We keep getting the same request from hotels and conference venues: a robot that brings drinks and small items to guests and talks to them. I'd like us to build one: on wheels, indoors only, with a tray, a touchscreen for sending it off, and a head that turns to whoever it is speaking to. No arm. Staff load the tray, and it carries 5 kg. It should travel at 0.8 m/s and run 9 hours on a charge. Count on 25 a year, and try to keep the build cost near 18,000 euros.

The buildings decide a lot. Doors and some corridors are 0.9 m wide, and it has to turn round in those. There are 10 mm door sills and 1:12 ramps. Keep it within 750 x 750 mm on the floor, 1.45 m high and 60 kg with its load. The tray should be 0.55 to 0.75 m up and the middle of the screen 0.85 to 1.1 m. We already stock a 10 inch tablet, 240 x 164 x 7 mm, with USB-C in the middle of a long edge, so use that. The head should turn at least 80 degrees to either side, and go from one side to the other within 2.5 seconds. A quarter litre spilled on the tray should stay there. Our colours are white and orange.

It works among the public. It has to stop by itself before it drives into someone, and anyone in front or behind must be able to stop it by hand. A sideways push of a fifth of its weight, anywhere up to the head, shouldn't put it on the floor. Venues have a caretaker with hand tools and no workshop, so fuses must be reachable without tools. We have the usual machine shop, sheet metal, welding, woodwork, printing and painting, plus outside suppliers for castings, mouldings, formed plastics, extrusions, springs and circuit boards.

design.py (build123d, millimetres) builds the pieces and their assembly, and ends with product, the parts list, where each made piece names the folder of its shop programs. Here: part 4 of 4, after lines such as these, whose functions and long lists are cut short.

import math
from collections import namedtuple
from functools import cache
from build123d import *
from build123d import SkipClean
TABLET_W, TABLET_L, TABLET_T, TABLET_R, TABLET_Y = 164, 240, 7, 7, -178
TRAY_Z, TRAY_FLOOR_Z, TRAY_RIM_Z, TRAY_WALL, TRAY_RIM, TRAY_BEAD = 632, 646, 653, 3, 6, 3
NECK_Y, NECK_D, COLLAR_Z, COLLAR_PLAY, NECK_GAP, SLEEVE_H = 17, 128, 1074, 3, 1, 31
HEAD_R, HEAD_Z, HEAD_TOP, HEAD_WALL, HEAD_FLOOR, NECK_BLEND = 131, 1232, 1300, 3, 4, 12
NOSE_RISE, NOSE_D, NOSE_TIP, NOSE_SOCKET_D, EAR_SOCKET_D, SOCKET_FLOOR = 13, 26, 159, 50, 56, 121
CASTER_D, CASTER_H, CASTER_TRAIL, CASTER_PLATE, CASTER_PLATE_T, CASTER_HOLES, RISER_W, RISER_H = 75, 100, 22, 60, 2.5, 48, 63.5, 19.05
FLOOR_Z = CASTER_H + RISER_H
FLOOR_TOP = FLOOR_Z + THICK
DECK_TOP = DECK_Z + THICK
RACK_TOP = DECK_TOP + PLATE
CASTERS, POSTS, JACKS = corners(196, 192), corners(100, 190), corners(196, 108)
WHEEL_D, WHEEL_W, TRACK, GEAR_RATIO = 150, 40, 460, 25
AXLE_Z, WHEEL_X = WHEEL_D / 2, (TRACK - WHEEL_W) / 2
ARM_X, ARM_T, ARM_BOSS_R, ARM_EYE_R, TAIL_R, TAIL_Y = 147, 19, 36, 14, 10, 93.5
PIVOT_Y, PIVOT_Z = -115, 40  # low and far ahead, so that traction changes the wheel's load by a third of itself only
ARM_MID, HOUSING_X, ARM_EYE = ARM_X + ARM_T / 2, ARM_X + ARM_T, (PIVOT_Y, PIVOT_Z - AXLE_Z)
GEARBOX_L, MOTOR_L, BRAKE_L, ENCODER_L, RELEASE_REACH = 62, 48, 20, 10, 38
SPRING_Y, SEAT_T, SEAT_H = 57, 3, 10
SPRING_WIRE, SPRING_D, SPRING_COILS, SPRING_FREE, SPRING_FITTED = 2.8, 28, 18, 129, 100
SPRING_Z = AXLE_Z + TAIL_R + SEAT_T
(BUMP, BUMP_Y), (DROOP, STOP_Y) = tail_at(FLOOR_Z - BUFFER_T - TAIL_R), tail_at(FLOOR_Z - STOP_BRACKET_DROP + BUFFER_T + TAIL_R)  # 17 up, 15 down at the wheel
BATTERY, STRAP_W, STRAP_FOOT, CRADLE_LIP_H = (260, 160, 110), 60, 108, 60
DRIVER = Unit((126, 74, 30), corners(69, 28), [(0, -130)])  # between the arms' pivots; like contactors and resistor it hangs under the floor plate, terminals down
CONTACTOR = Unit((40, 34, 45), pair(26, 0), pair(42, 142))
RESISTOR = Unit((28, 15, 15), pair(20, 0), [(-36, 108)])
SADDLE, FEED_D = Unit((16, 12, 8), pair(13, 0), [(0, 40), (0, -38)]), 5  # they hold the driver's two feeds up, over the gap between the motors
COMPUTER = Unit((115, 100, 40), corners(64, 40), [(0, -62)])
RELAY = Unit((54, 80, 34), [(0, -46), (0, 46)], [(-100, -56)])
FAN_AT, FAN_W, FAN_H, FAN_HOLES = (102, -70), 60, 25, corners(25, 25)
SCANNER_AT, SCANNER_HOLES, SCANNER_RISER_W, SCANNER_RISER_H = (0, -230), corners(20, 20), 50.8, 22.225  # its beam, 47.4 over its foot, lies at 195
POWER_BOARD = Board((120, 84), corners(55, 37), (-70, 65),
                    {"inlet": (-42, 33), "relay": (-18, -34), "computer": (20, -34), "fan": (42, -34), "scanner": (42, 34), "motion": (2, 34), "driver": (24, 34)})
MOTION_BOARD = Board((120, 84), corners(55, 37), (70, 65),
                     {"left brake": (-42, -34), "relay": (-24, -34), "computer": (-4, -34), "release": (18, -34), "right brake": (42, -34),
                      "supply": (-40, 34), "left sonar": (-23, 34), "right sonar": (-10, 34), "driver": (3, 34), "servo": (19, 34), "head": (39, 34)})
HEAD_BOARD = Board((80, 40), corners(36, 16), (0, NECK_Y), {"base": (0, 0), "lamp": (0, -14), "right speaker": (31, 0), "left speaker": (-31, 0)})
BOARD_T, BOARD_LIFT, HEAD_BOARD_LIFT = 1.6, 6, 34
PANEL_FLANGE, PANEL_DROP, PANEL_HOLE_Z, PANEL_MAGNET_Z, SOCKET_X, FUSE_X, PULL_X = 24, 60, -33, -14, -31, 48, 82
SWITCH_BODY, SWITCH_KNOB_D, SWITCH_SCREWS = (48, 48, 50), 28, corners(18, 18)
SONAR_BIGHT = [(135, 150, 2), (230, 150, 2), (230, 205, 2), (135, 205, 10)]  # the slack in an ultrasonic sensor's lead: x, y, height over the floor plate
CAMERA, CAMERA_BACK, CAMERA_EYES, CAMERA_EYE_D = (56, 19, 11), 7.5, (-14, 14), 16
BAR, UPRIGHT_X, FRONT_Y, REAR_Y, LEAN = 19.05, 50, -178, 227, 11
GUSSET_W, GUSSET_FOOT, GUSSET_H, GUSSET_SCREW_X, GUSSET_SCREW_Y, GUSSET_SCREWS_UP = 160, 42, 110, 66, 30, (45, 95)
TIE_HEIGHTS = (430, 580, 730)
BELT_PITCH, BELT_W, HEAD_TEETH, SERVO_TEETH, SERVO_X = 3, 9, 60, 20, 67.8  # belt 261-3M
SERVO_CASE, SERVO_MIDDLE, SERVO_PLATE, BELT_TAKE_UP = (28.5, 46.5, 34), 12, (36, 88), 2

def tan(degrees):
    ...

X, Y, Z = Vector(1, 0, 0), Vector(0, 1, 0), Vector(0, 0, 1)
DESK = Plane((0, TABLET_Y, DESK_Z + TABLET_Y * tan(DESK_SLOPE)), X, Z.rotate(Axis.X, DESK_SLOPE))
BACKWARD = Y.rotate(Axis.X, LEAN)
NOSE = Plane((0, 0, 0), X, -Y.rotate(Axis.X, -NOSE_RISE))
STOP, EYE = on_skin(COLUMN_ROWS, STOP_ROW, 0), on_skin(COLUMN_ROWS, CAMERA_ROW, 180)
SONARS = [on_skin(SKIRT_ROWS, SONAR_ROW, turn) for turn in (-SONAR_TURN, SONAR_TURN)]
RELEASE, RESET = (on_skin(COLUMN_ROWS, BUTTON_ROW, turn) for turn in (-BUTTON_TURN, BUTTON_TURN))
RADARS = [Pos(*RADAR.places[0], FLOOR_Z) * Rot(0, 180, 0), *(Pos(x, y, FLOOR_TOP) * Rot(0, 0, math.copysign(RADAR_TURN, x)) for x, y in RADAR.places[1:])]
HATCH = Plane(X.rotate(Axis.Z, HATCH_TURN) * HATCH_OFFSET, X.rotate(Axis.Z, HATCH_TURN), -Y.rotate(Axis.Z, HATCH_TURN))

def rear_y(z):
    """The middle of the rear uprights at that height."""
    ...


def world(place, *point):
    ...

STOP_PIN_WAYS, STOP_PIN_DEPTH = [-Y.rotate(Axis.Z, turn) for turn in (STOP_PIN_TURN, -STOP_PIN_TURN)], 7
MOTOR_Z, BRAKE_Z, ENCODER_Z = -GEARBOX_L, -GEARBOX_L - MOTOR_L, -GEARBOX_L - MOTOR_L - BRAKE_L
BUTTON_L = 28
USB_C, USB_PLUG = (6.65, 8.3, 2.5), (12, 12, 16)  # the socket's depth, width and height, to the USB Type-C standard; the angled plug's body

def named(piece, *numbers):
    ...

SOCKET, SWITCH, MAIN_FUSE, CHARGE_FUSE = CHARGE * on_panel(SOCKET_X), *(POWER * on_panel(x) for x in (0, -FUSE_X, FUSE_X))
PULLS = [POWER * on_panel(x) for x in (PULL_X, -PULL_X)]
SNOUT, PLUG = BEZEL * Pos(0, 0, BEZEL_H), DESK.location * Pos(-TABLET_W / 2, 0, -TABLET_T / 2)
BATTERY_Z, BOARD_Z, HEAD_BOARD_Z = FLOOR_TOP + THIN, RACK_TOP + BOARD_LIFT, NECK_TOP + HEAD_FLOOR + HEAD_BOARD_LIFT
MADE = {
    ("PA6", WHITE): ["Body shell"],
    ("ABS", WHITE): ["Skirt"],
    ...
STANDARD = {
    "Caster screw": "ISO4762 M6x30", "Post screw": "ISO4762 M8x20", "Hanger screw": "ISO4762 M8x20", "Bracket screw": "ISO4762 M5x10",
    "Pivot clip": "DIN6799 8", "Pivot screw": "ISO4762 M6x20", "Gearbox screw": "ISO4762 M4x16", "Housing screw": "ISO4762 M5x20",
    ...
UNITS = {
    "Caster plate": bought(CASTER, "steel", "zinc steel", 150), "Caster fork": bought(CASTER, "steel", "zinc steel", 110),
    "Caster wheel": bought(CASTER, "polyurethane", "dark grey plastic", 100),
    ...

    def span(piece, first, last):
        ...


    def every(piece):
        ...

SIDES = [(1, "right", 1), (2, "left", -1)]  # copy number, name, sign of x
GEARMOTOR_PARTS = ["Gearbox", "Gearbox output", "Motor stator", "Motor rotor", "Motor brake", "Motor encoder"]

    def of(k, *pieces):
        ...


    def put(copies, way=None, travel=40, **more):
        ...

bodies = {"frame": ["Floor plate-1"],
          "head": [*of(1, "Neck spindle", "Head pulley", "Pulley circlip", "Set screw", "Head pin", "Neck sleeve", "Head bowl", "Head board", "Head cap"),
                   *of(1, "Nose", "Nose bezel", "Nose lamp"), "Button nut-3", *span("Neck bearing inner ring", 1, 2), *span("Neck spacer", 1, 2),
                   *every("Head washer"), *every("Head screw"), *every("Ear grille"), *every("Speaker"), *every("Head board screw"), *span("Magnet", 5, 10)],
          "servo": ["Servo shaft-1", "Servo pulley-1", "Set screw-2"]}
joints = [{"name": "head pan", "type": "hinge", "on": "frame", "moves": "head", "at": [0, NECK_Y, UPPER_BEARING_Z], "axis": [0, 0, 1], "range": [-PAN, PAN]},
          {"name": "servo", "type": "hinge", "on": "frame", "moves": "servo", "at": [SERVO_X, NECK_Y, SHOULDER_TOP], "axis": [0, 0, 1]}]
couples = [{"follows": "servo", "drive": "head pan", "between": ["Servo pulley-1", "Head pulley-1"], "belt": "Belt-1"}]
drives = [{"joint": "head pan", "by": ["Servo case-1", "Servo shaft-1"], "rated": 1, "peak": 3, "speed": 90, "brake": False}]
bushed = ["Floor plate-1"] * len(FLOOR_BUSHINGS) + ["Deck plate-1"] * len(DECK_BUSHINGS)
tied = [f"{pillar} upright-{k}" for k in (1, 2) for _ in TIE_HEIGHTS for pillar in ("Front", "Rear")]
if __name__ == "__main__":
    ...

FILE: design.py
    joins = [*([f"Cable bushing-{k}", plate, "snap"] for k, plate in enumerate(bushed, 1)), *([c, upright, "tie"] for c, upright in zip(every("Cable tie"), tied)),
             *([f"Battery pad-{k}", "Battery strap-1" if k <= 3 else "Battery cradle-1", "glue"] for k in range(1, 6)),
             ["Neck circlip-1", "Neck housing-1", "snap"], ["Pulley circlip-1", "Neck spindle-1", "snap"], ["Head pin-1", "Neck spindle-1", "press"],
             *([c, "Tray-1", "press"] for c in every("Tray insert")),  # knurled, and melted in with a hot tip
             *([c, "Body shell-1", "glue"] for c in of(1, "Right grip", "Left grip", "Tablet cradle")),
             *([c, other, "glue"] for c in every("Tablet tape") for other in of(1, "Tablet cradle", "Tablet")),
             *([f"{level} {side} frame-1", f"{side.title()} liner-1", "glue"] for level in ("Upper", "Lower") for side in ("right", "left")),
             *([f"{side.title()} frame seal-1", f"{level} {side} frame-1", "glue"] for level in ("Upper", "Lower") for side in ("right", "left")),
             ["Waist seal-1", "Body shell-1", "glue"], ["Collar blend-1", "Body shell-1", "rests"],
             ["Waist band-1", "Skirt-1", "glue"], ["Depth camera-1", "Tablet cradle-1", "glue"], ["Nose bezel-1", "Head bowl-1", "glue"],
             ["Seam seal-1", "Right liner-1", "glue"], *([c, "Tray rail-1", "glue"] for c in every("Rail seal")),
             *(join for k in (5, 6, 7)
               for join in ([f"Magnet-{k}", "Head bowl-1", "glue"], [f"Magnet-{k + 3}", "Head cap-1", "glue"], [f"Magnet-{k}", f"Magnet-{k + 3}", "magnet"]))]
    stops, springs, drive_steps, grip_steps, cover_steps = [], [], [], [], []
    for k, side, sign in SIDES:
        out, two, four = X * sign, (2 * k - 1, 2 * k), (4 * k - 3, 4 * k)
        arm, wheel, rotor, swing = f"{side} arm", f"{side} wheel", f"{side} rotor", f"{side} swing"
        lever, grip = of(1, f"{side.title()} swing arm", f"{side.title()} grip")
        bodies[arm] = [lever, *of(k, "Gearbox", "Motor stator", "Motor brake", "Motor encoder", "Bearing housing", "Wheel outer spacer", "Wheel circlip", "Spring seat", "Seat screw"),
                       *named("Pivot bush", k, k + 2), *named("Wheel bearing outer ring", k, k + 2), *span("Gearbox screw", *four), *span("Housing screw", *four)]
        bodies[wheel] = [*of(k, "Gearbox output", "Coupling", "Axle", "Coupling key", "Wheel key", "Wheel hub", "Tyre", "Wheel washer", "Wheel screw"),
                         *named("Wheel bearing inner ring", k, k + 2), *named("Axle spacer", k, k + 2)]
        bodies[rotor] = of(k, "Motor rotor")
        joints += [{"name": swing, "type": "hinge", "on": "frame", "moves": arm, "at": [sign * ARM_MID, PIVOT_Y, PIVOT_Z], "axis": [1, 0, 0], "range": [DROOP, BUMP],
                    "holds_by": "load"},  # the spring presses the wheel on the floor, which sets the angle: up over a threshold, down into a hollow
                   {"name": wheel, "type": "hinge", "on": arm, "moves": wheel, "at": [sign * TRACK / 2, 0, AXLE_Z], "axis": [1, 0, 0]},
                   {"name": rotor, "type": "hinge", "on": arm, "moves": rotor, "at": [sign * (ARM_X + MOTOR_Z), 0, AXLE_Z], "axis": [1, 0, 0]}]
        stops += [{"joint": swing, "at": at, "between": [lever, f"Buffer-{n}"]} for at, n in ((BUMP, k), (DROOP, k + 2))]
        springs.append({"copy": f"Spring-{k}", "from": [arm, [sign * ARM_MID, SPRING_Y, SPRING_Z]], "to": ["frame", [sign * ARM_MID, SPRING_Y, SPRING_Z + SPRING_FITTED]]})
        couples.append({"follows": rotor, "drive": wheel, "ratio": GEAR_RATIO, "between": of(k, "Motor rotor", "Gearbox output"), "unit": True})
        drives.append({"joint": wheel, "by": of(k, "Motor stator", "Motor rotor"), "rated": 6, "peak": 12, "speed": 612, "brake": True})
        joins += [*([f"Pivot bush-{n}", lever, "press"] for n in (k, k + 2)), [*of(k, "Pivot clip", "Pivot pin"), "snap"],
                  *([f"Wheel bearing inner ring-{n}", f"Axle-{k}", "press"] for n in (k, k + 2)),
                  *([c, f"Pivot block-{k}", "press"] for c in span("Pivot dowel", *two)), *([c, grip, "glue"] for c in named("Nut plate", k, k + 2)),
                  [*of(k, "Wheel circlip", "Bearing housing"), "snap"], [*of(k, "Tyre", "Wheel hub"), "glue"],
                  [f"Buffer-{k}", "Floor plate-1", "glue"], [f"Buffer-{k + 2}", f"Stop bracket-{k}", "glue"],
                  [f"Neck bearing inner ring-{k}", "Neck spindle-1", "press"], [f"Stop pin-{k}", "Neck housing-1", "press"],
                  [f"Magnet-{k}", "Hatch-1", "glue"], [f"Magnet-{k}", "Charge panel-1", "magnet"],
                  [f"Magnet-{k + 2}", "Rear hatch-1", "glue"], [f"Magnet-{k + 2}", "Power panel-1", "magnet"],
                  [f"Ear grille-{k}", "Head bowl-1", "glue"], [f"Speaker-{k}", "Head bowl-1", "glue"],
                  *([c, f"{side.title()} liner-1", "glue"] for c in span("Seam magnet", *two)), [f"Seam magnet-{k}", f"Seam magnet-{k + 2}", "magnet"]]
        rings = lambda n: of(n, "Wheel bearing inner ring", "Wheel bearing outer ring")
        drive_steps += [
            {"group": f"{side} bearings", "steps": [
                put(of(k, "Axle")), put(of(k, "Coupling key"), Y, 10), put(rings(k), out, 60), put(of(k, "Axle spacer", "Wheel outer spacer"), out, 50),
                put(rings(k + 2), out), put(of(k, "Bearing housing"), -out, 70), put(of(k, "Wheel circlip"), out)]},
            {"group": f"{side} drive", "steps": [
                put([lever]), put(of(k, "Pivot bush"), -out, 15), put(of(k + 2, "Pivot bush"), out, 15), put(of(k, *GEARMOTOR_PARTS), -out, 30),
                put(span("Gearbox screw", *four), out, 30), put(of(k, "Coupling"), out, 30), put([f"@{side} bearings"], out), put(span("Housing screw", *four), out, 80),
                put(of(k + 2, "Axle spacer"), out, 30), put(of(k, "Wheel key"), Y, 10), put(of(k, "Wheel hub"), out, 45), put(of(k, "Tyre"), out, 45),
                put(of(k, "Wheel washer"), out, 10), put(of(k, "Wheel screw"), out, 20), put(of(k, "Spring seat"), Z, 15), put(of(k, "Seat screw"), Z, 25),
                put(of(k, "Pivot block"), Z, 50), put(span("Pivot dowel", *two), Z, 15), put(of(k, "Pivot pin"), -out, 52), put(of(k, "Pivot clip"), -Z * sign, 15)]},
            put([f"@{side} drive"], -Z, 110)]
        grip_steps += [{"group": f"{side} grip", "steps": [put([grip]), put(of(k, "Nut plate"), -Y, 35), put(of(k + 2, "Nut plate"), Y, 35)]},
                       put([f"@{side} grip"], path=[list(out * -45), [0, 0, -90]])]
        cover_steps += [
            {"group": f"{side} cover", "steps": [put([f"{side.title()} liner-1"]), put([f"Lower {side} frame-1", f"Upper {side} frame-1"], out, 60),
                                                 put([f"{side.title()} frame seal-1"], -out, 160),
                                                 put(span("Seam magnet", *two), -out, 10), *[put(["Seam seal-1"], -out, 10)] * (k == 1)]},
            put([f"@{side} cover"], out, 160), put(span("Liner washer", *two), out, 200), put(span("Liner screw", *two), out, 200)]
    for k, (x, y) in enumerate(CASTERS, 1):
        bodies[f"caster {k}"], bodies[f"caster wheel {k}"] = of(k, "Caster fork"), of(k, "Caster wheel")
        joints += [{"name": f"swivel {k}", "type": "hinge", "on": "frame", "moves": f"caster {k}", "at": [x, y, CASTER_H - 10], "axis": [0, 0, 1]},
                   {"name": f"caster wheel {k}", "type": "hinge", "on": f"caster {k}", "moves": f"caster wheel {k}", "at": [x, y + CASTER_TRAIL, CASTER_D / 2], "axis": [1, 0, 0]}]

    neck_rings = lambda n: of(n, "Neck bearing inner ring", "Neck bearing outer ring")
    # Service: the main switch, both fuses and the brakes' release knobs lie behind the rear hatch. With the tray and one side cover off, rack, boards, battery,
    # servo and belt come out through the side opening; with the head and the collar off, the neck lifts out. With the robot on four pins under its jack posts
    # and the feet off, the skirt slides down the pins and bares drives, casters, driver, contactors, sensors and the shell's studs.
    order = [
        put(["Floor plate-1"]), put(every("Caster riser"), -Z, 25), *(put(of(k, "Caster plate", "Caster fork", "Caster wheel"), -Z, 25) for k in range(1, 5)),
        put(every("Caster washer"), -Z, 10), put(every("Caster screw"), -Z, 35), put(every("Base post"), Z), put(span("Post screw", 1, 4), -Z, 25),
        put(every("Skirt hanger") + every("Jack post"), -Z), put(every("Hanger screw") + every("Jack screw"), Z, 20),
        put(every("Shell bracket"), Z), put(every("Bracket screw"), Z, 15), put(span("Cable bushing", 1, 5), Z, 15), put(span("Buffer", 1, 2), -Z, 10),
        *drive_steps, put(every("Pivot screw"), Z, 25),
        put(every("Stop bracket"), -Z), put(every("Stop washer"), -Z, 10), put(every("Stop screw"), -Z, 15), put(span("Buffer", 3, 4), Z, 10), put(every("Spring"), Z, 60),
        put(["Scanner riser-1"], Z), put(["Laser scanner-1"], Z), put(every("Scanner screw"), -Z, 40),
        put(["Motor driver-1", *every("Contactor"), "Precharge resistor-1", *every("Cable saddle"), "Safety radar-1"], -Z), put(span("Unit screw", 1, 16), -Z, 15),
        put(span("Safety radar", 2, 3), Z), put(span("Unit screw", 17, 20), Z, 15),
        {"group": "charge panel", "steps": [put(["Charge panel-1"]), put(["Charge socket-1"], HATCH.z_dir, 30), put(["Panel nut-1"], -HATCH.z_dir, 25)]},
        put(["@charge panel"], path=[[0, 0, 2], list(HATCH.z_dir * 45)]), put(span("Panel screw", 1, 2), Z, 15),
        {"group": "power panel", "steps": [put(["Power panel-1"]), put(["Main fuse-1", "Charge fuse-1"], Y, 55), put(span("Panel nut", 2, 3), -Y, 55),
                                           put(["Main switch-1"], -Y, 30), put(every("Switch screw"), Y, 15),
                                           put(every("Release knob"), Y, 35), put(span("Button nut", 4, 5), -Y, 35)]},
        put(["@power panel"], -Z), put(span("Panel screw", 3, 4), -Z, 15),
        put(["Battery cradle-1"], Z, 80), put(span("Battery pad", 4, 5), Z, 80), put(["Battery-1"], Z, 80),
        {"group": "strap", "steps": [put(["Battery strap-1"]), put(["Battery pad-3"], -Z, 120), put(span("Battery pad", 1, 2), -Z, 120)]},
        put(["@strap"], Z, 120), put(every("Strap washer"), Z, 10), put(every("Strap screw"), Z, 15),
        {"group": "column", "steps": [
            put(["Deck plate-1"]), put(every("Spring post"), -Z), put(every("Spring post screw"), Z, 20), put(span("Cable bushing", 6, 9), Z, 15),
            put(["Front gusset-1", "Rear gusset-1"], Z), put(every("Foot screw"), Z, 15), put(every("Front upright") + every("Rear upright"), Z, 120),
            put(span("Upright screw", 1, 4), -Z, 20), put(span("Gusset screw", 1, 4), Y, 15), put(span("Gusset screw", 5, 8), -BACKWARD, 15),
            put(every("Cross bar"), Y), put(span("Cross screw", 1, 2), X, 35), put(span("Cross screw", 3, 4), -X, 35), put(["Tray rail-1"], Z), put(every("Rail screw"), Z, 30),
            put(["Shoulder plate-1"], Z), put(span("Upright screw", 5, 6), DESK.z_dir, 20), put(span("Upright screw", 7, 8), Z, 20),
            put(every("Rail seal"), Z, 10)]},
        put(["@column"], Z, 130), put(span("Post screw", 5, 8), Z, 25),
        {"group": "rack", "steps": [put(["Rack plate-1"]), put(["Computer-1", "Safety relay-1", "Fan-1", *every("Board spacer")], Z), put(span("Unit screw", 21, 26), Z, 50),
                                    put(every("Fan screw"), Z, 50), put(["Power board-1", "Motion board-1"], Z), put(every("Board screw"), Z, 50)]},
        put(["@rack"], path=[[0, 0, 20], [330, 0, 0]]), put(every("Rack screw"), Z, 15),
        put(["Wing bracket-1"], BACKWARD), put(every("Wing bracket screw"), BACKWARD, 25),
        {"group": "neck", "steps": [put(["Neck housing-1"]), *(put([f"Stop pin-{k}"], way, 12) for k, way in enumerate(STOP_PIN_WAYS, 1)),
                                    put(neck_rings(1), Z, 60), put(["Neck spacer-1", "Neck outer spacer-1"], Z, 55), put(neck_rings(2), Z, 15),
                                    put(["Neck circlip-1"], Z, 10), put(["Neck spacer-2"], -Z, 45), put(["Neck spindle-1"], Z, 120), put(["Head pin-1"], Z, 45)]},
        put(["@neck"], Z, 40), put(every("Neck screw"), -Z, 40), put(["Head pulley-1"], -Z, 30), put(["Pulley circlip-1"], -Z, 10), put(["Set screw-1"], -Y, 12),
        {"group": "servo", "steps": [put(["Servo plate-1"]), put(["Servo case-1", "Servo shaft-1"], Z), put(every("Servo screw"), -Z, 30), put(["Servo pulley-1"], -Z, 30),
                                     put(["Set screw-2"], -Y, 12)]},
        put(["@servo"], -Z, 65), put(every("Tension washer"), -Z, 30), put(every("Tension screw"), -Z, 30),
        put(["Belt-1"], in_place="wound"),  # an endless belt, slipped on from below while the servo is slid inward
        put(every("Cable tie"), in_place="tied"),
        {"group": "body", "steps": [
            put(["Body shell-1"]), *grip_steps, {"group": "cradle", "steps": [put(["Tablet cradle-1"]), put(["Depth camera-1"], EYE.z_dir, 15)]},
            put(["@cradle"], path=[list(DESK.z_dir * -6), list(DESK.y_dir * 80), [0, 45, -200], [300, 0, 0]]), put(["Waist seal-1"], -Z, 25), put(every("Shell stud"), -Z, 20),
            put(span("Shell washer", 1, 4), -Z), put(span("Shell nut", 1, 4), -Z), put(span("Shell nut", 5, 8), -Z)]},
        put(span("Shell washer", 5, 8), Z, 10), put(["@body"], Z, 930), put(["Neck collar-1"], Z, 110), put(every("Collar screw"), Z, 110),
        # The middle nuts are turned until the gap round the collar is even; then the lowest lock them
        put(span("Shell washer", 9, 12), -Z, 15), put(span("Shell nut", 9, 12), -Z, 15), put(["Collar blend-1"], Z, 60),
        *(step for unit, nut, skin in (("Stop button-1", "Panel nut-4", STOP), ("Brake release-1", "Button nut-1", RELEASE), ("Reset button-1", "Button nut-2", RESET))
          for step in (put([unit], skin.z_dir, 45), put([nut], path=[list(skin.z_dir * -140), [300, 0, 0]]))),
        put(["Wing-1"], BACKWARD), put(every("Wing sleeve"), BACKWARD), put(every("Wing screw"), BACKWARD),
        {"group": "tablet", "steps": [put(["Tablet-1", "Tablet screen-1"]), put(["Tablet plug-1"], -X, 10)]},
        put(every("Tablet tape"), DESK.z_dir, 15), put(["@tablet"], DESK.z_dir, 25),
        *cover_steps, put(["Tray support-1"], path=[[0, 0, 10], [320, 0, 0]]), put(every("Support screw"), Z, 15),
        {"group": "tray", "steps": [put(["Tray-1"]), put(every("Tray insert"), -Z, 12)]},
        put(["@tray"], turn={"at": [0, 104, TRAY_RIM_Z], "axis": [1, 0, 0], "angle": -50}, path=[[0, -26, 19], [360, 0, 0]]),
        put(every("Tray screw"), -Z, 15),
        {"group": "skirt", "steps": [put(["Skirt-1"]), put(["Waist band-1"], Z, 110), *(
            step for k, s in enumerate(SONARS, 1) for step in (put([f"Ultrasonic sensor-{k}"], s.z_dir, 25), put([f"Panel nut-{k + 4}"], -s.z_dir, 25)))]},
        put(every("Skirt cushion"), -Z, 10), put(["@skirt"], -Z, 220), put(every("Skirt foot"), -Z, 10), put(every("Skirt screw"), -Z, 20),
        {"group": "hatch", "steps": [put(["Hatch-1"]), put(span("Magnet", 1, 2), -HATCH.z_dir, 10)]}, put(["@hatch"], HATCH.z_dir, 50),
        {"group": "rear hatch", "steps": [put(["Rear hatch-1"]), put(span("Magnet", 3, 4), -Y, 10)]}, put(["@rear hatch"], Y, 50),
        put(["Neck sleeve-1"], Z, 45),
        {"group": "nose", "steps": [put(["Nose bezel-1"]), put(["Nose-1", "Nose lamp-1"], NOSE.z_dir, 35), put(["Button nut-3"], -NOSE.z_dir, 30)]},
        {"group": "bowl", "steps": [put(["Head bowl-1"]), put(["@nose"], NOSE.z_dir, 30),
                                    *(step for k, _, sign in SIDES for step in (put(of(k, "Ear grille"), X * sign, 15), put(of(k, "Speaker"), -X * sign, 15))),
                                    put(span("Magnet", 5, 7), Z, 10)]},
        put(["@bowl"], Z, 15), put(every("Head washer"), Z, 25), put(every("Head screw"), Z, 25), put(["Head board-1"], Z, 20), put(every("Head board screw"), Z, 15),
        {"group": "cap", "steps": [put(["Head cap-1"]), put(span("Magnet", 8, 10), -Z, 10)]}, put(["@cap"], Z, 100),
    ]

    def cable(d, colour, *route):
        """Straight runs with rounded corners. A corner is a point on the frame, or (body, point)."""
        spots = [(c[0], Vector(c[1])) if isinstance(tuple(c)[0], str) else ("frame", Vector(c)) for c in route]
        ways = [(b - a).normalized() for (_, a), (_, b) in zip(spots, spots[1:])]
        marks = [(*spots[0], ways[0])]
        for (body, corner), a, b in zip(spots[1:], ways, ways[1:]):
            back = max(3.5 * d * tan(a.get_angle(b) / 2), 3)
            marks += [(body, corner - a * back, a), (body, corner + b * back, b)]
        marks.append((*spots[-1], ways[-1]))
        return {"d": d, "finish": f"{colour} rubber", "through": [[body, [round(v, 2) for v in p], [round(v, 3) for v in way]] for body, p, way in marks]}

    def twin(apart, *route):
        """A red and a black lead side by side."""
        moved = lambda c, way: (c[0], Vector(c[1]) + way) if isinstance(tuple(c)[0], str) else Vector(c) + way
        return [cable(1.6, colour, *(moved(c, apart * side) for c in route)) for colour, side in (("red", 1.1), ("black", -1.1))]

    def rise(x, y, start, end):
        return [(x, y, start), (x, y, end)]

    def plug(board, name, height, dx=0, tall=0):
        """Up out of a board's socket."""
        x, y = board.plugs[name]
        return rise(board.place[0] + x + dx, board.place[1] + y, (HEAD_BOARD_Z if board is HEAD_BOARD else BOARD_Z) + BOARD_T + tall, height)

    def terminal(unit, x, y, height, copy=0):
        """Out of the top of the relay's case, or the underside of a hung unit's."""
        return rise(unit.places[copy][0] + x, unit.places[copy][1] + y, RACK_TOP + unit.size[2] if unit is RELAY else FLOOR_Z - unit.size[2], height)

    def battery_lead(x, z, length):
        return [(x, BATTERY[1] / 2 + 8 + out, BATTERY_Z + z) for out in (0, length)]

    def computer_port(x, z, side, *lengths):
        return [(x, COMPUTER.places[0][1] + side * (COMPUTER.size[1] / 2 + out), RACK_TOP + z) for out in (0, *lengths)]

    def panel_lead(place, x, back, height):
        """Down out of a unit behind the power panel."""
        start = world(place, x, SWITCH_BODY[1] / 2 if place is SWITCH else 11, -back)
        return rise(start.X, start.Y, start.Z, height)

    def socket_lead(up, x, y, height):
        """From the charge socket round the caster, and up through the floor plate."""
        level = SOCKET.position.Z + up
        return [*(world(SOCKET, 0, -up, z) for z in (-22, -30)), (235, -149, level), (125, -149, level), *rise(x, y, level, height)]

    def tween_decks(floor, deck, start, end):
        """Up through a bushing in the floor plate and one in the deck."""
        return [*rise(*floor, start, 165), *rise(*deck, 228, end)]

    def behind_unit(skin, length):
        return [skin.from_local_coords((0, 0, -z)) for z in (length + 28, length)]

    def pillar(middle, inward, foot_x, x, start, end):
        """Up past the gusset, then along an upright's face under its ties."""
        return [(a, middle(z) + inward * off, z) for a, off, z in ((foot_x, 16, start), (foot_x, 16, DECK_TOP + GUSSET_H), (x, 12, TIE_HEIGHTS[0] - 20), (x, 12, end))]

    def front_pillar(*way):
        return pillar(lambda z: FRONT_Y, 1, *way)

    def rear_pillar(*way):
        return pillar(rear_y, -1, *way)

    def carried(body, points):
        return [(body, p) for p in points]

    def to_gearmotor(side, sign, x, radius, lead):
        return carried(f"{side} arm", [(sign * (ARM_X + x), radius + out, AXLE_Z) for out in (lead, 0)])

    def past_pivot(side, sign, x, radius, up):
        """Across the arm's pivot line, where its swing hardly moves a lead, and into the gearmotor from the front."""
        return [(sign * (ARM_X + x), PIVOT_Y, PIVOT_Z + up), *to_gearmotor(side, sign, x, -radius, -20)]

    def feed(side):
        """Forward under the floor plate through both saddles, and round into the driver."""
        x, z = side * (FEED_D / 2 + 0.05), FLOOR_Z - FEED_D / 2 - 0.1
        return [(x, 80, z), *rise(x, -66, z, 64), *terminal(DRIVER, x, 25, 64)[::-1]]

    # Supply rails
    #   25.6 V traction, 30 A: battery, main fuse, main switch, two contactors in series, motor driver; 4 mm2 cores. A 47 ohm resistor bridges the second
    #     contactor: the first closes on 0.6 A, and the second 0.6 s later, when the driver's capacitors are full
    #   25.6 V control (20 to 29.2), 7 A fuse: from the first contactor's live terminal, in 2.5 mm2, to the power board's two converters
    #   24 V regulated, 2.5 A: power board, for the safety relay with its radars, contactors and brakes, for the motion board, and for the driver's logic
    #     and the encoders, which stay on through every stop
    #   12 V, 5 A: power board, for computer, scanner and fan.  12 V, 2 A: motion board, behind the safety relay, for the head servo
    #   5 V, 1 A each: motion board, one rail for its controller and the ultrasonic sensors, one for the head board.  5 V, 3 A: computer's USB, for tablet and camera
    #   29.2 V, 5 A: charge socket, charge fuse, the battery's protection board; 1.5 mm2 cores
    # Drivers and inputs
    #   wheel motors (12 A peak) and their encoders: motor driver, by a phase cable and an encoder cable each; it takes its orders from the motion board
    #   wheel brakes: a transistor on the motion board, fed by an output of the safety relay; the release button bridges both, so that a stopped robot can be pushed.
    #     Without power, the two knobs behind the rear hatch hold them open; a brake test at each reset keeps the robot from driving so
    #   battery's charge gauge: RS-485 to the computer, which shows it on the tablet, drives to the charger at 20% and parks at 5%
    #   safety relay, 14 of 20 inputs: both stop buttons (the nose and the one on the back; 4), three radars (front and flanks; 6), the contactors' mirror contacts (2),
    #     reset button, the charge socket's pilot contact. Its speed monitor reads both encoders by the driver's safety lead, and it reports to the computer by a serial lead
    #   its 8 outputs: each contactor's coil (2), the driver's safe torque off (2), the radars' field set (2), the brakes' supply, the head servo's supply
    #   a stop button drops contactors, brakes and head servo, and the reset is refused while a mirror contact is open
    #   a radar only stops the wheels (ramp, safe torque off, brakes): contactors and head stay on, and the robot may creep away.
    #     The radars look through the skirt, and the measured speed chooses their field, a corridor 0.76 m wide that passes a 0.9 m door:
    #     to 0.8 m/s it ends 0.8 m before the desk (the longest stop, with 0.15 s of reaction, is 0.6); to 0.3 m/s, in doors, in turns and on ramps, 0.2 m (0.12);
    #     at rest and to 0.1 m/s, up to a table or a person and backward, it is muted. A wheel that runs faster than its field allows stops the robot
    #   scanner: Ethernet to the computer.  Depth camera and tablet: USB, up the front pillar.  Fan: power board
    #   ultrasonic sensors: motion board; they watch the back, and the robot backs at 0.1 m/s only
    #   speakers and nose lamp: head board, whose cable runs up the rear pillar and twists in the spindle's bore with the nose's
    # Each lead ends in a screw terminal or in a plug that fits only sockets of its own kind, which is left undrawn
    cables = [
        cable(5, "red", *battery_lead(-70, 70, 27), *rise(-59, 179, BATTERY_Z + 70, 42), *panel_lead(MAIN_FUSE, 0, 40, 42)[::-1]),
        cable(5, "red", *panel_lead(MAIN_FUSE, 0, 15, 40), *panel_lead(SWITCH, -12, 15, 40)[::-1]),
        cable(5, "red", *panel_lead(SWITCH, 12, 35, 40), *terminal(CONTACTOR, 10, 0, 40)[::-1]),
        cable(5, "red", *terminal(CONTACTOR, -10, 0, 48), *terminal(CONTACTOR, 10, 0, 48, 1)[::-1]),
        cable(FEED_D, "red", *terminal(CONTACTOR, -10, 0, 42, 1), (FEED_D, 95, 42), *feed(1)),
        cable(FEED_D, "black", *battery_lead(-82, 80, 24), *rise(-3, 178, BATTERY_Z + 80, 96), (-3, 120, 96), *feed(-1)),
        *(cable(2, "red", *terminal(CONTACTOR, x, -10, 64, 1), *terminal(RESISTOR, x, 0, 64)[::-1]) for x in (10, -10)),
        cable(3, "red", *socket_lead(0, 99, -134, 215), (185, -100, 215), (185, 110, 215), *rise(59, 186, 215, 55), *panel_lead(CHARGE_FUSE, 0, 15, 55)[::-1]),
        cable(3, "red", *panel_lead(CHARGE_FUSE, 0, 40, 60), *rise(4, 187, 60, BATTERY_Z + 70), *battery_lead(-92, 70, 40)[::-1]),

        cable(3, "black", *socket_lead(4, 99, -128, 220), (185, -100, 220), (185, 110, 220), (-100, 128, 220), *battery_lead(-100, 80, 16)[::-1]),
        cable(3, "yellow", *socket_lead(-4, 93, -135, 165), *rise(131, -155, 228, 320), *terminal(RELAY, 16, -30, 320)[::-1]),
        cable(3.5, "red", *terminal(CONTACTOR, 12, 10, 56), *tween_decks((3, 181), (-57, 149), 56, 321), *plug(POWER_BOARD, "inlet", 321, -2.5, 11)[::-1]),
        cable(3.5, "black", *battery_lead(-109, 72, 20), *rise(-64, 141, BATTERY_Z + 72, 316), *plug(POWER_BOARD, "inlet", 316, 2.5, 11)[::-1]),
        cable(3.5, "grey", *plug(POWER_BOARD, "relay", 316), *terminal(RELAY, 18, 32, 316)[::-1]),
        cable(3.5, "grey", *terminal(RELAY, 14, 16, 325), *plug(MOTION_BOARD, "relay", 325)[::-1]),
        cable(3, "grey", (-51, 159, 100), *tween_decks((-51, 185), (-65, 149), 100, 311), *terminal(RELAY, -18, 30, 311)[::-1]),
        cable(3, "grey", (51, 159, 100), *tween_decks((51, 179), (65, 142), 100, 342), *terminal(RELAY, 22, 8, 342)[::-1]),
        cable(5, "yellow", *terminal(DRIVER, -40, -3, 62), *tween_decks((-99, -133), (-135, -150), 62, 332), *terminal(RELAY, 20, -14, 332)[::-1]),
        cable(3, "black", *terminal(DRIVER, -40, 8, 74), *rise(-87, -128, 74, 236), *rise(-126, -151, 236, 346), *plug(POWER_BOARD, "driver", 346)[::-1]),
        cable(3, "grey", *terminal(RELAY, 22, -2, 312), (-58, 10, 312), (-34, 10, RACK_TOP + 28), computer_port(-34, 28, 1)[0]),
        cable(3, "blue", *battery_lead(-110, 82, 12), (-110, 145, 226), *rise(-60, 145, 226, 294), (-8, 20, 294), *computer_port(-8, 25, 1, 12)[::-1]),
        cable(4, "black", *plug(POWER_BOARD, "computer", 290), *computer_port(-45, 25, 1, 16)[::-1]),
        cable(4, "grey", *plug(MOTION_BOARD, "computer", 290), *computer_port(45, 25, 1, 16)[::-1]),
        cable(4, "black", *plug(POWER_BOARD, "motion", 305), (-40, 112, 305), (5, 112, 305), *plug(MOTION_BOARD, "supply", 305)[::-1]),
        cable(2.5, "black", *plug(POWER_BOARD, "fan", 300), (FAN_AT[0], 2, 300), (FAN_AT[0], -22, 280), (FAN_AT[0], FAN_AT[1] + FAN_W / 2, 280)),
        cable(3.5, "grey", *terminal(DRIVER, 40, 0, 68), *rise(88, -130, 68, 236), *rise(126, -151, 236, 304), (77, 20, 304), *plug(MOTION_BOARD, "driver", 304)[::-1]),
        cable(3, "black", *plug(POWER_BOARD, "scanner", 312), *rise(-130, -145, 312, 165), (-6, -170, 165), (-6, SCANNER_AT[1] + 25, 165)),
        cable(5, "blue", *computer_port(10, 30, -1, 20), *rise(131, -147, RACK_TOP + 30, 160), (6, -170, 160), (6, SCANNER_AT[1] + 25, 160)),
        cable(3, "yellow", *(world(RADARS[0], 10, y, 19) for y in (10, 38)), (-80, -180, FLOOR_Z - 19), *tween_decks((-91, -135), (-132, -155), FLOOR_Z - 19, 324),
              *terminal(RELAY, -2, -30, 324)[::-1]),
        cable(4, "black", *computer_port(-34, 20, -1), *front_pillar(-34, -50, RACK_TOP + 20, 860),
              *(world(PLUG, -USB_PLUG[0] / 2, 0, z) for z in (-58, TABLET_T / 2 - 0.5 - USB_PLUG[2]))),
        cable(3, "black", *computer_port(34, 20, -1), *front_pillar(34, 50, RACK_TOP + 20, 790), (66, -166, 820), (66, -205, 860),
              *(EYE.from_local_coords((x, 0, -CAMERA_BACK - CAMERA[2] / 2)) for x in (46, CAMERA[0] / 2))),
        cable(4, "yellow", *terminal(RELAY, 4, 32, 329), *rear_pillar(-34, -50, 329, 790), *behind_unit(STOP, 40)),
        *twin(X, *terminal(RELAY, 10, 24, 335), *rear_pillar(-28, -45.5, 335, 745), *behind_unit(RESET, BUTTON_L)),
        cable(4, "yellow", *terminal(RELAY, -6, 32, 329), *rear_pillar(-40, -54.2, 329, 946), (-5, NECK_Y, 946),
              *carried("head", [(-5, NECK_Y, 1128), *rise(-5, -38, 1128, 1200), *(world(SNOUT, -5, 0, -z) for z in (BUTTON_L + 28, BUTTON_L))])),
        cable(4, "black", *plug(MOTION_BOARD, "release", 331), *rear_pillar(22, 45.8, 331, 745), *behind_unit(RELEASE, BUTTON_L)),
        cable(3.5, "grey", *plug(MOTION_BOARD, "servo", 317), *rear_pillar(36, 54.2, 317, 880), (80, 76, 950), *rise(98, 45, 988, 1013), (SERVO_X + SERVO_CASE[0] / 2, 45, 1013)),
        cable(4, "grey", *plug(MOTION_BOARD, "head", 325), *rear_pillar(29, 50, 325, 946), (0, NECK_Y, 946), ("head", (0, NECK_Y, HEAD_BOARD_Z))),
        *twin(X, *carried("head", plug(HEAD_BOARD, "lamp", 1200) + [world(SNOUT, 0, 0, -z) for z in (BUTTON_L + 22, BUTTON_L + 2)])),
    ]
    for (k, side, sign), sonar in zip(SIDES, SONARS):
        cables += [
            cable(6, "orange", *terminal(DRIVER, sign * 54, -24, PIVOT_Z + 6), *past_pivot(side, sign, MOTOR_Z - MOTOR_L / 2, 28.5, 6)),
            cable(4, "grey", *terminal(DRIVER, sign * 12, -20, PIVOT_Z + 6), *past_pivot(side, sign, ENCODER_Z - ENCODER_L / 2, 18, 6)),
            cable(3, "black", *plug(MOTION_BOARD, f"{side} brake", 309), *tween_decks((sign * 93, -125), (sign * 138, -144), PIVOT_Z - 4, 309)[::-1],
                  *past_pivot(side, sign, BRAKE_Z - BRAKE_L / 2, 24, -4)),
            # The Bowden cable of the brake's hand release hangs in a bight
            cable(5, "black", *(world(PULLS[k - 1], 0, 0, -BUTTON_L - z) for z in (0, 15)), (sign * PULL_X, 125, 50),
                  *to_gearmotor(side, sign, BRAKE_Z - BRAKE_L / 2, RELEASE_REACH, 16)),
            cable(3, "yellow", *(world(RADARS[k], 0, y, 25) for y in (10, 40)), *rise(sign * 140, -153, FLOOR_TOP + 25, 316), *terminal(RELAY, sign * 10 - 2, -22, 316)[::-1]),
            # The ultrasonic sensor's lead lies in a bight on the floor plate, which pays out when the skirt is let down
            cable(3, "grey", *plug(MOTION_BOARD, f"{side} sonar", 295), *rise(sign * 55, 141, 295, 170),
                  *((sign * x, y, FLOOR_TOP + z) for x, y, z in SONAR_BIGHT), *behind_unit(sonar, 20)),
            *twin(Y, *carried("head", plug(HEAD_BOARD, f"{side} speaker", 1180) + [(sign * (SOCKET_FLOOR - HEAD_WALL - x), NECK_Y, HEAD_Z) for x in (34, 16)]))]

    product = {
        "name": "KUKA service robot with touchscreen",
        "yearly": 25,
        "pieces": {**{name: {"folder": name.lower().replace(" ", "_"), "material": material, "finish": finish} for (material, finish), names in MADE.items() for name in names},
                   **{name: {"bought": size} for name, size in STANDARD.items()}, **UNITS},
        "bodies": bodies, "joins": joins, "joints": joints, "stops": stops, "couples": couples, "springs": springs, "drives": drives, "cables": cables, "order": order,
        "rolls": {"along": [0, -1, 0], "wheels": [["right wheel", "Tyre-1"], ["left wheel", "Tyre-2"], *([f"caster wheel {k}", f"Caster wheel-{k}"] for k in range(1, 5))]},
        "tools": [{"on": "Tray-1", "at": [0, 0, TRAY_FLOOR_Z], "payload_kg": 5}],
        "carries": [{"on": ["Tray-1"], "newtons": 100}],
        "show": [{"light": True, "seconds": 0.5}, {"move": {"roll": 700}, "seconds": 2}, {"move": {"head pan": 70}, "seconds": 1}, {"move": {"head pan": -70}, "seconds": 1.6},
                 {"move": {"head pan": 0, "roll": 0}, "seconds": 2}],
        "spec": {"grams": 49000, "volts": 25.6, "watts": 56, "run_hours": 9, "size": [None, None, HEAD_TOP]},
    }
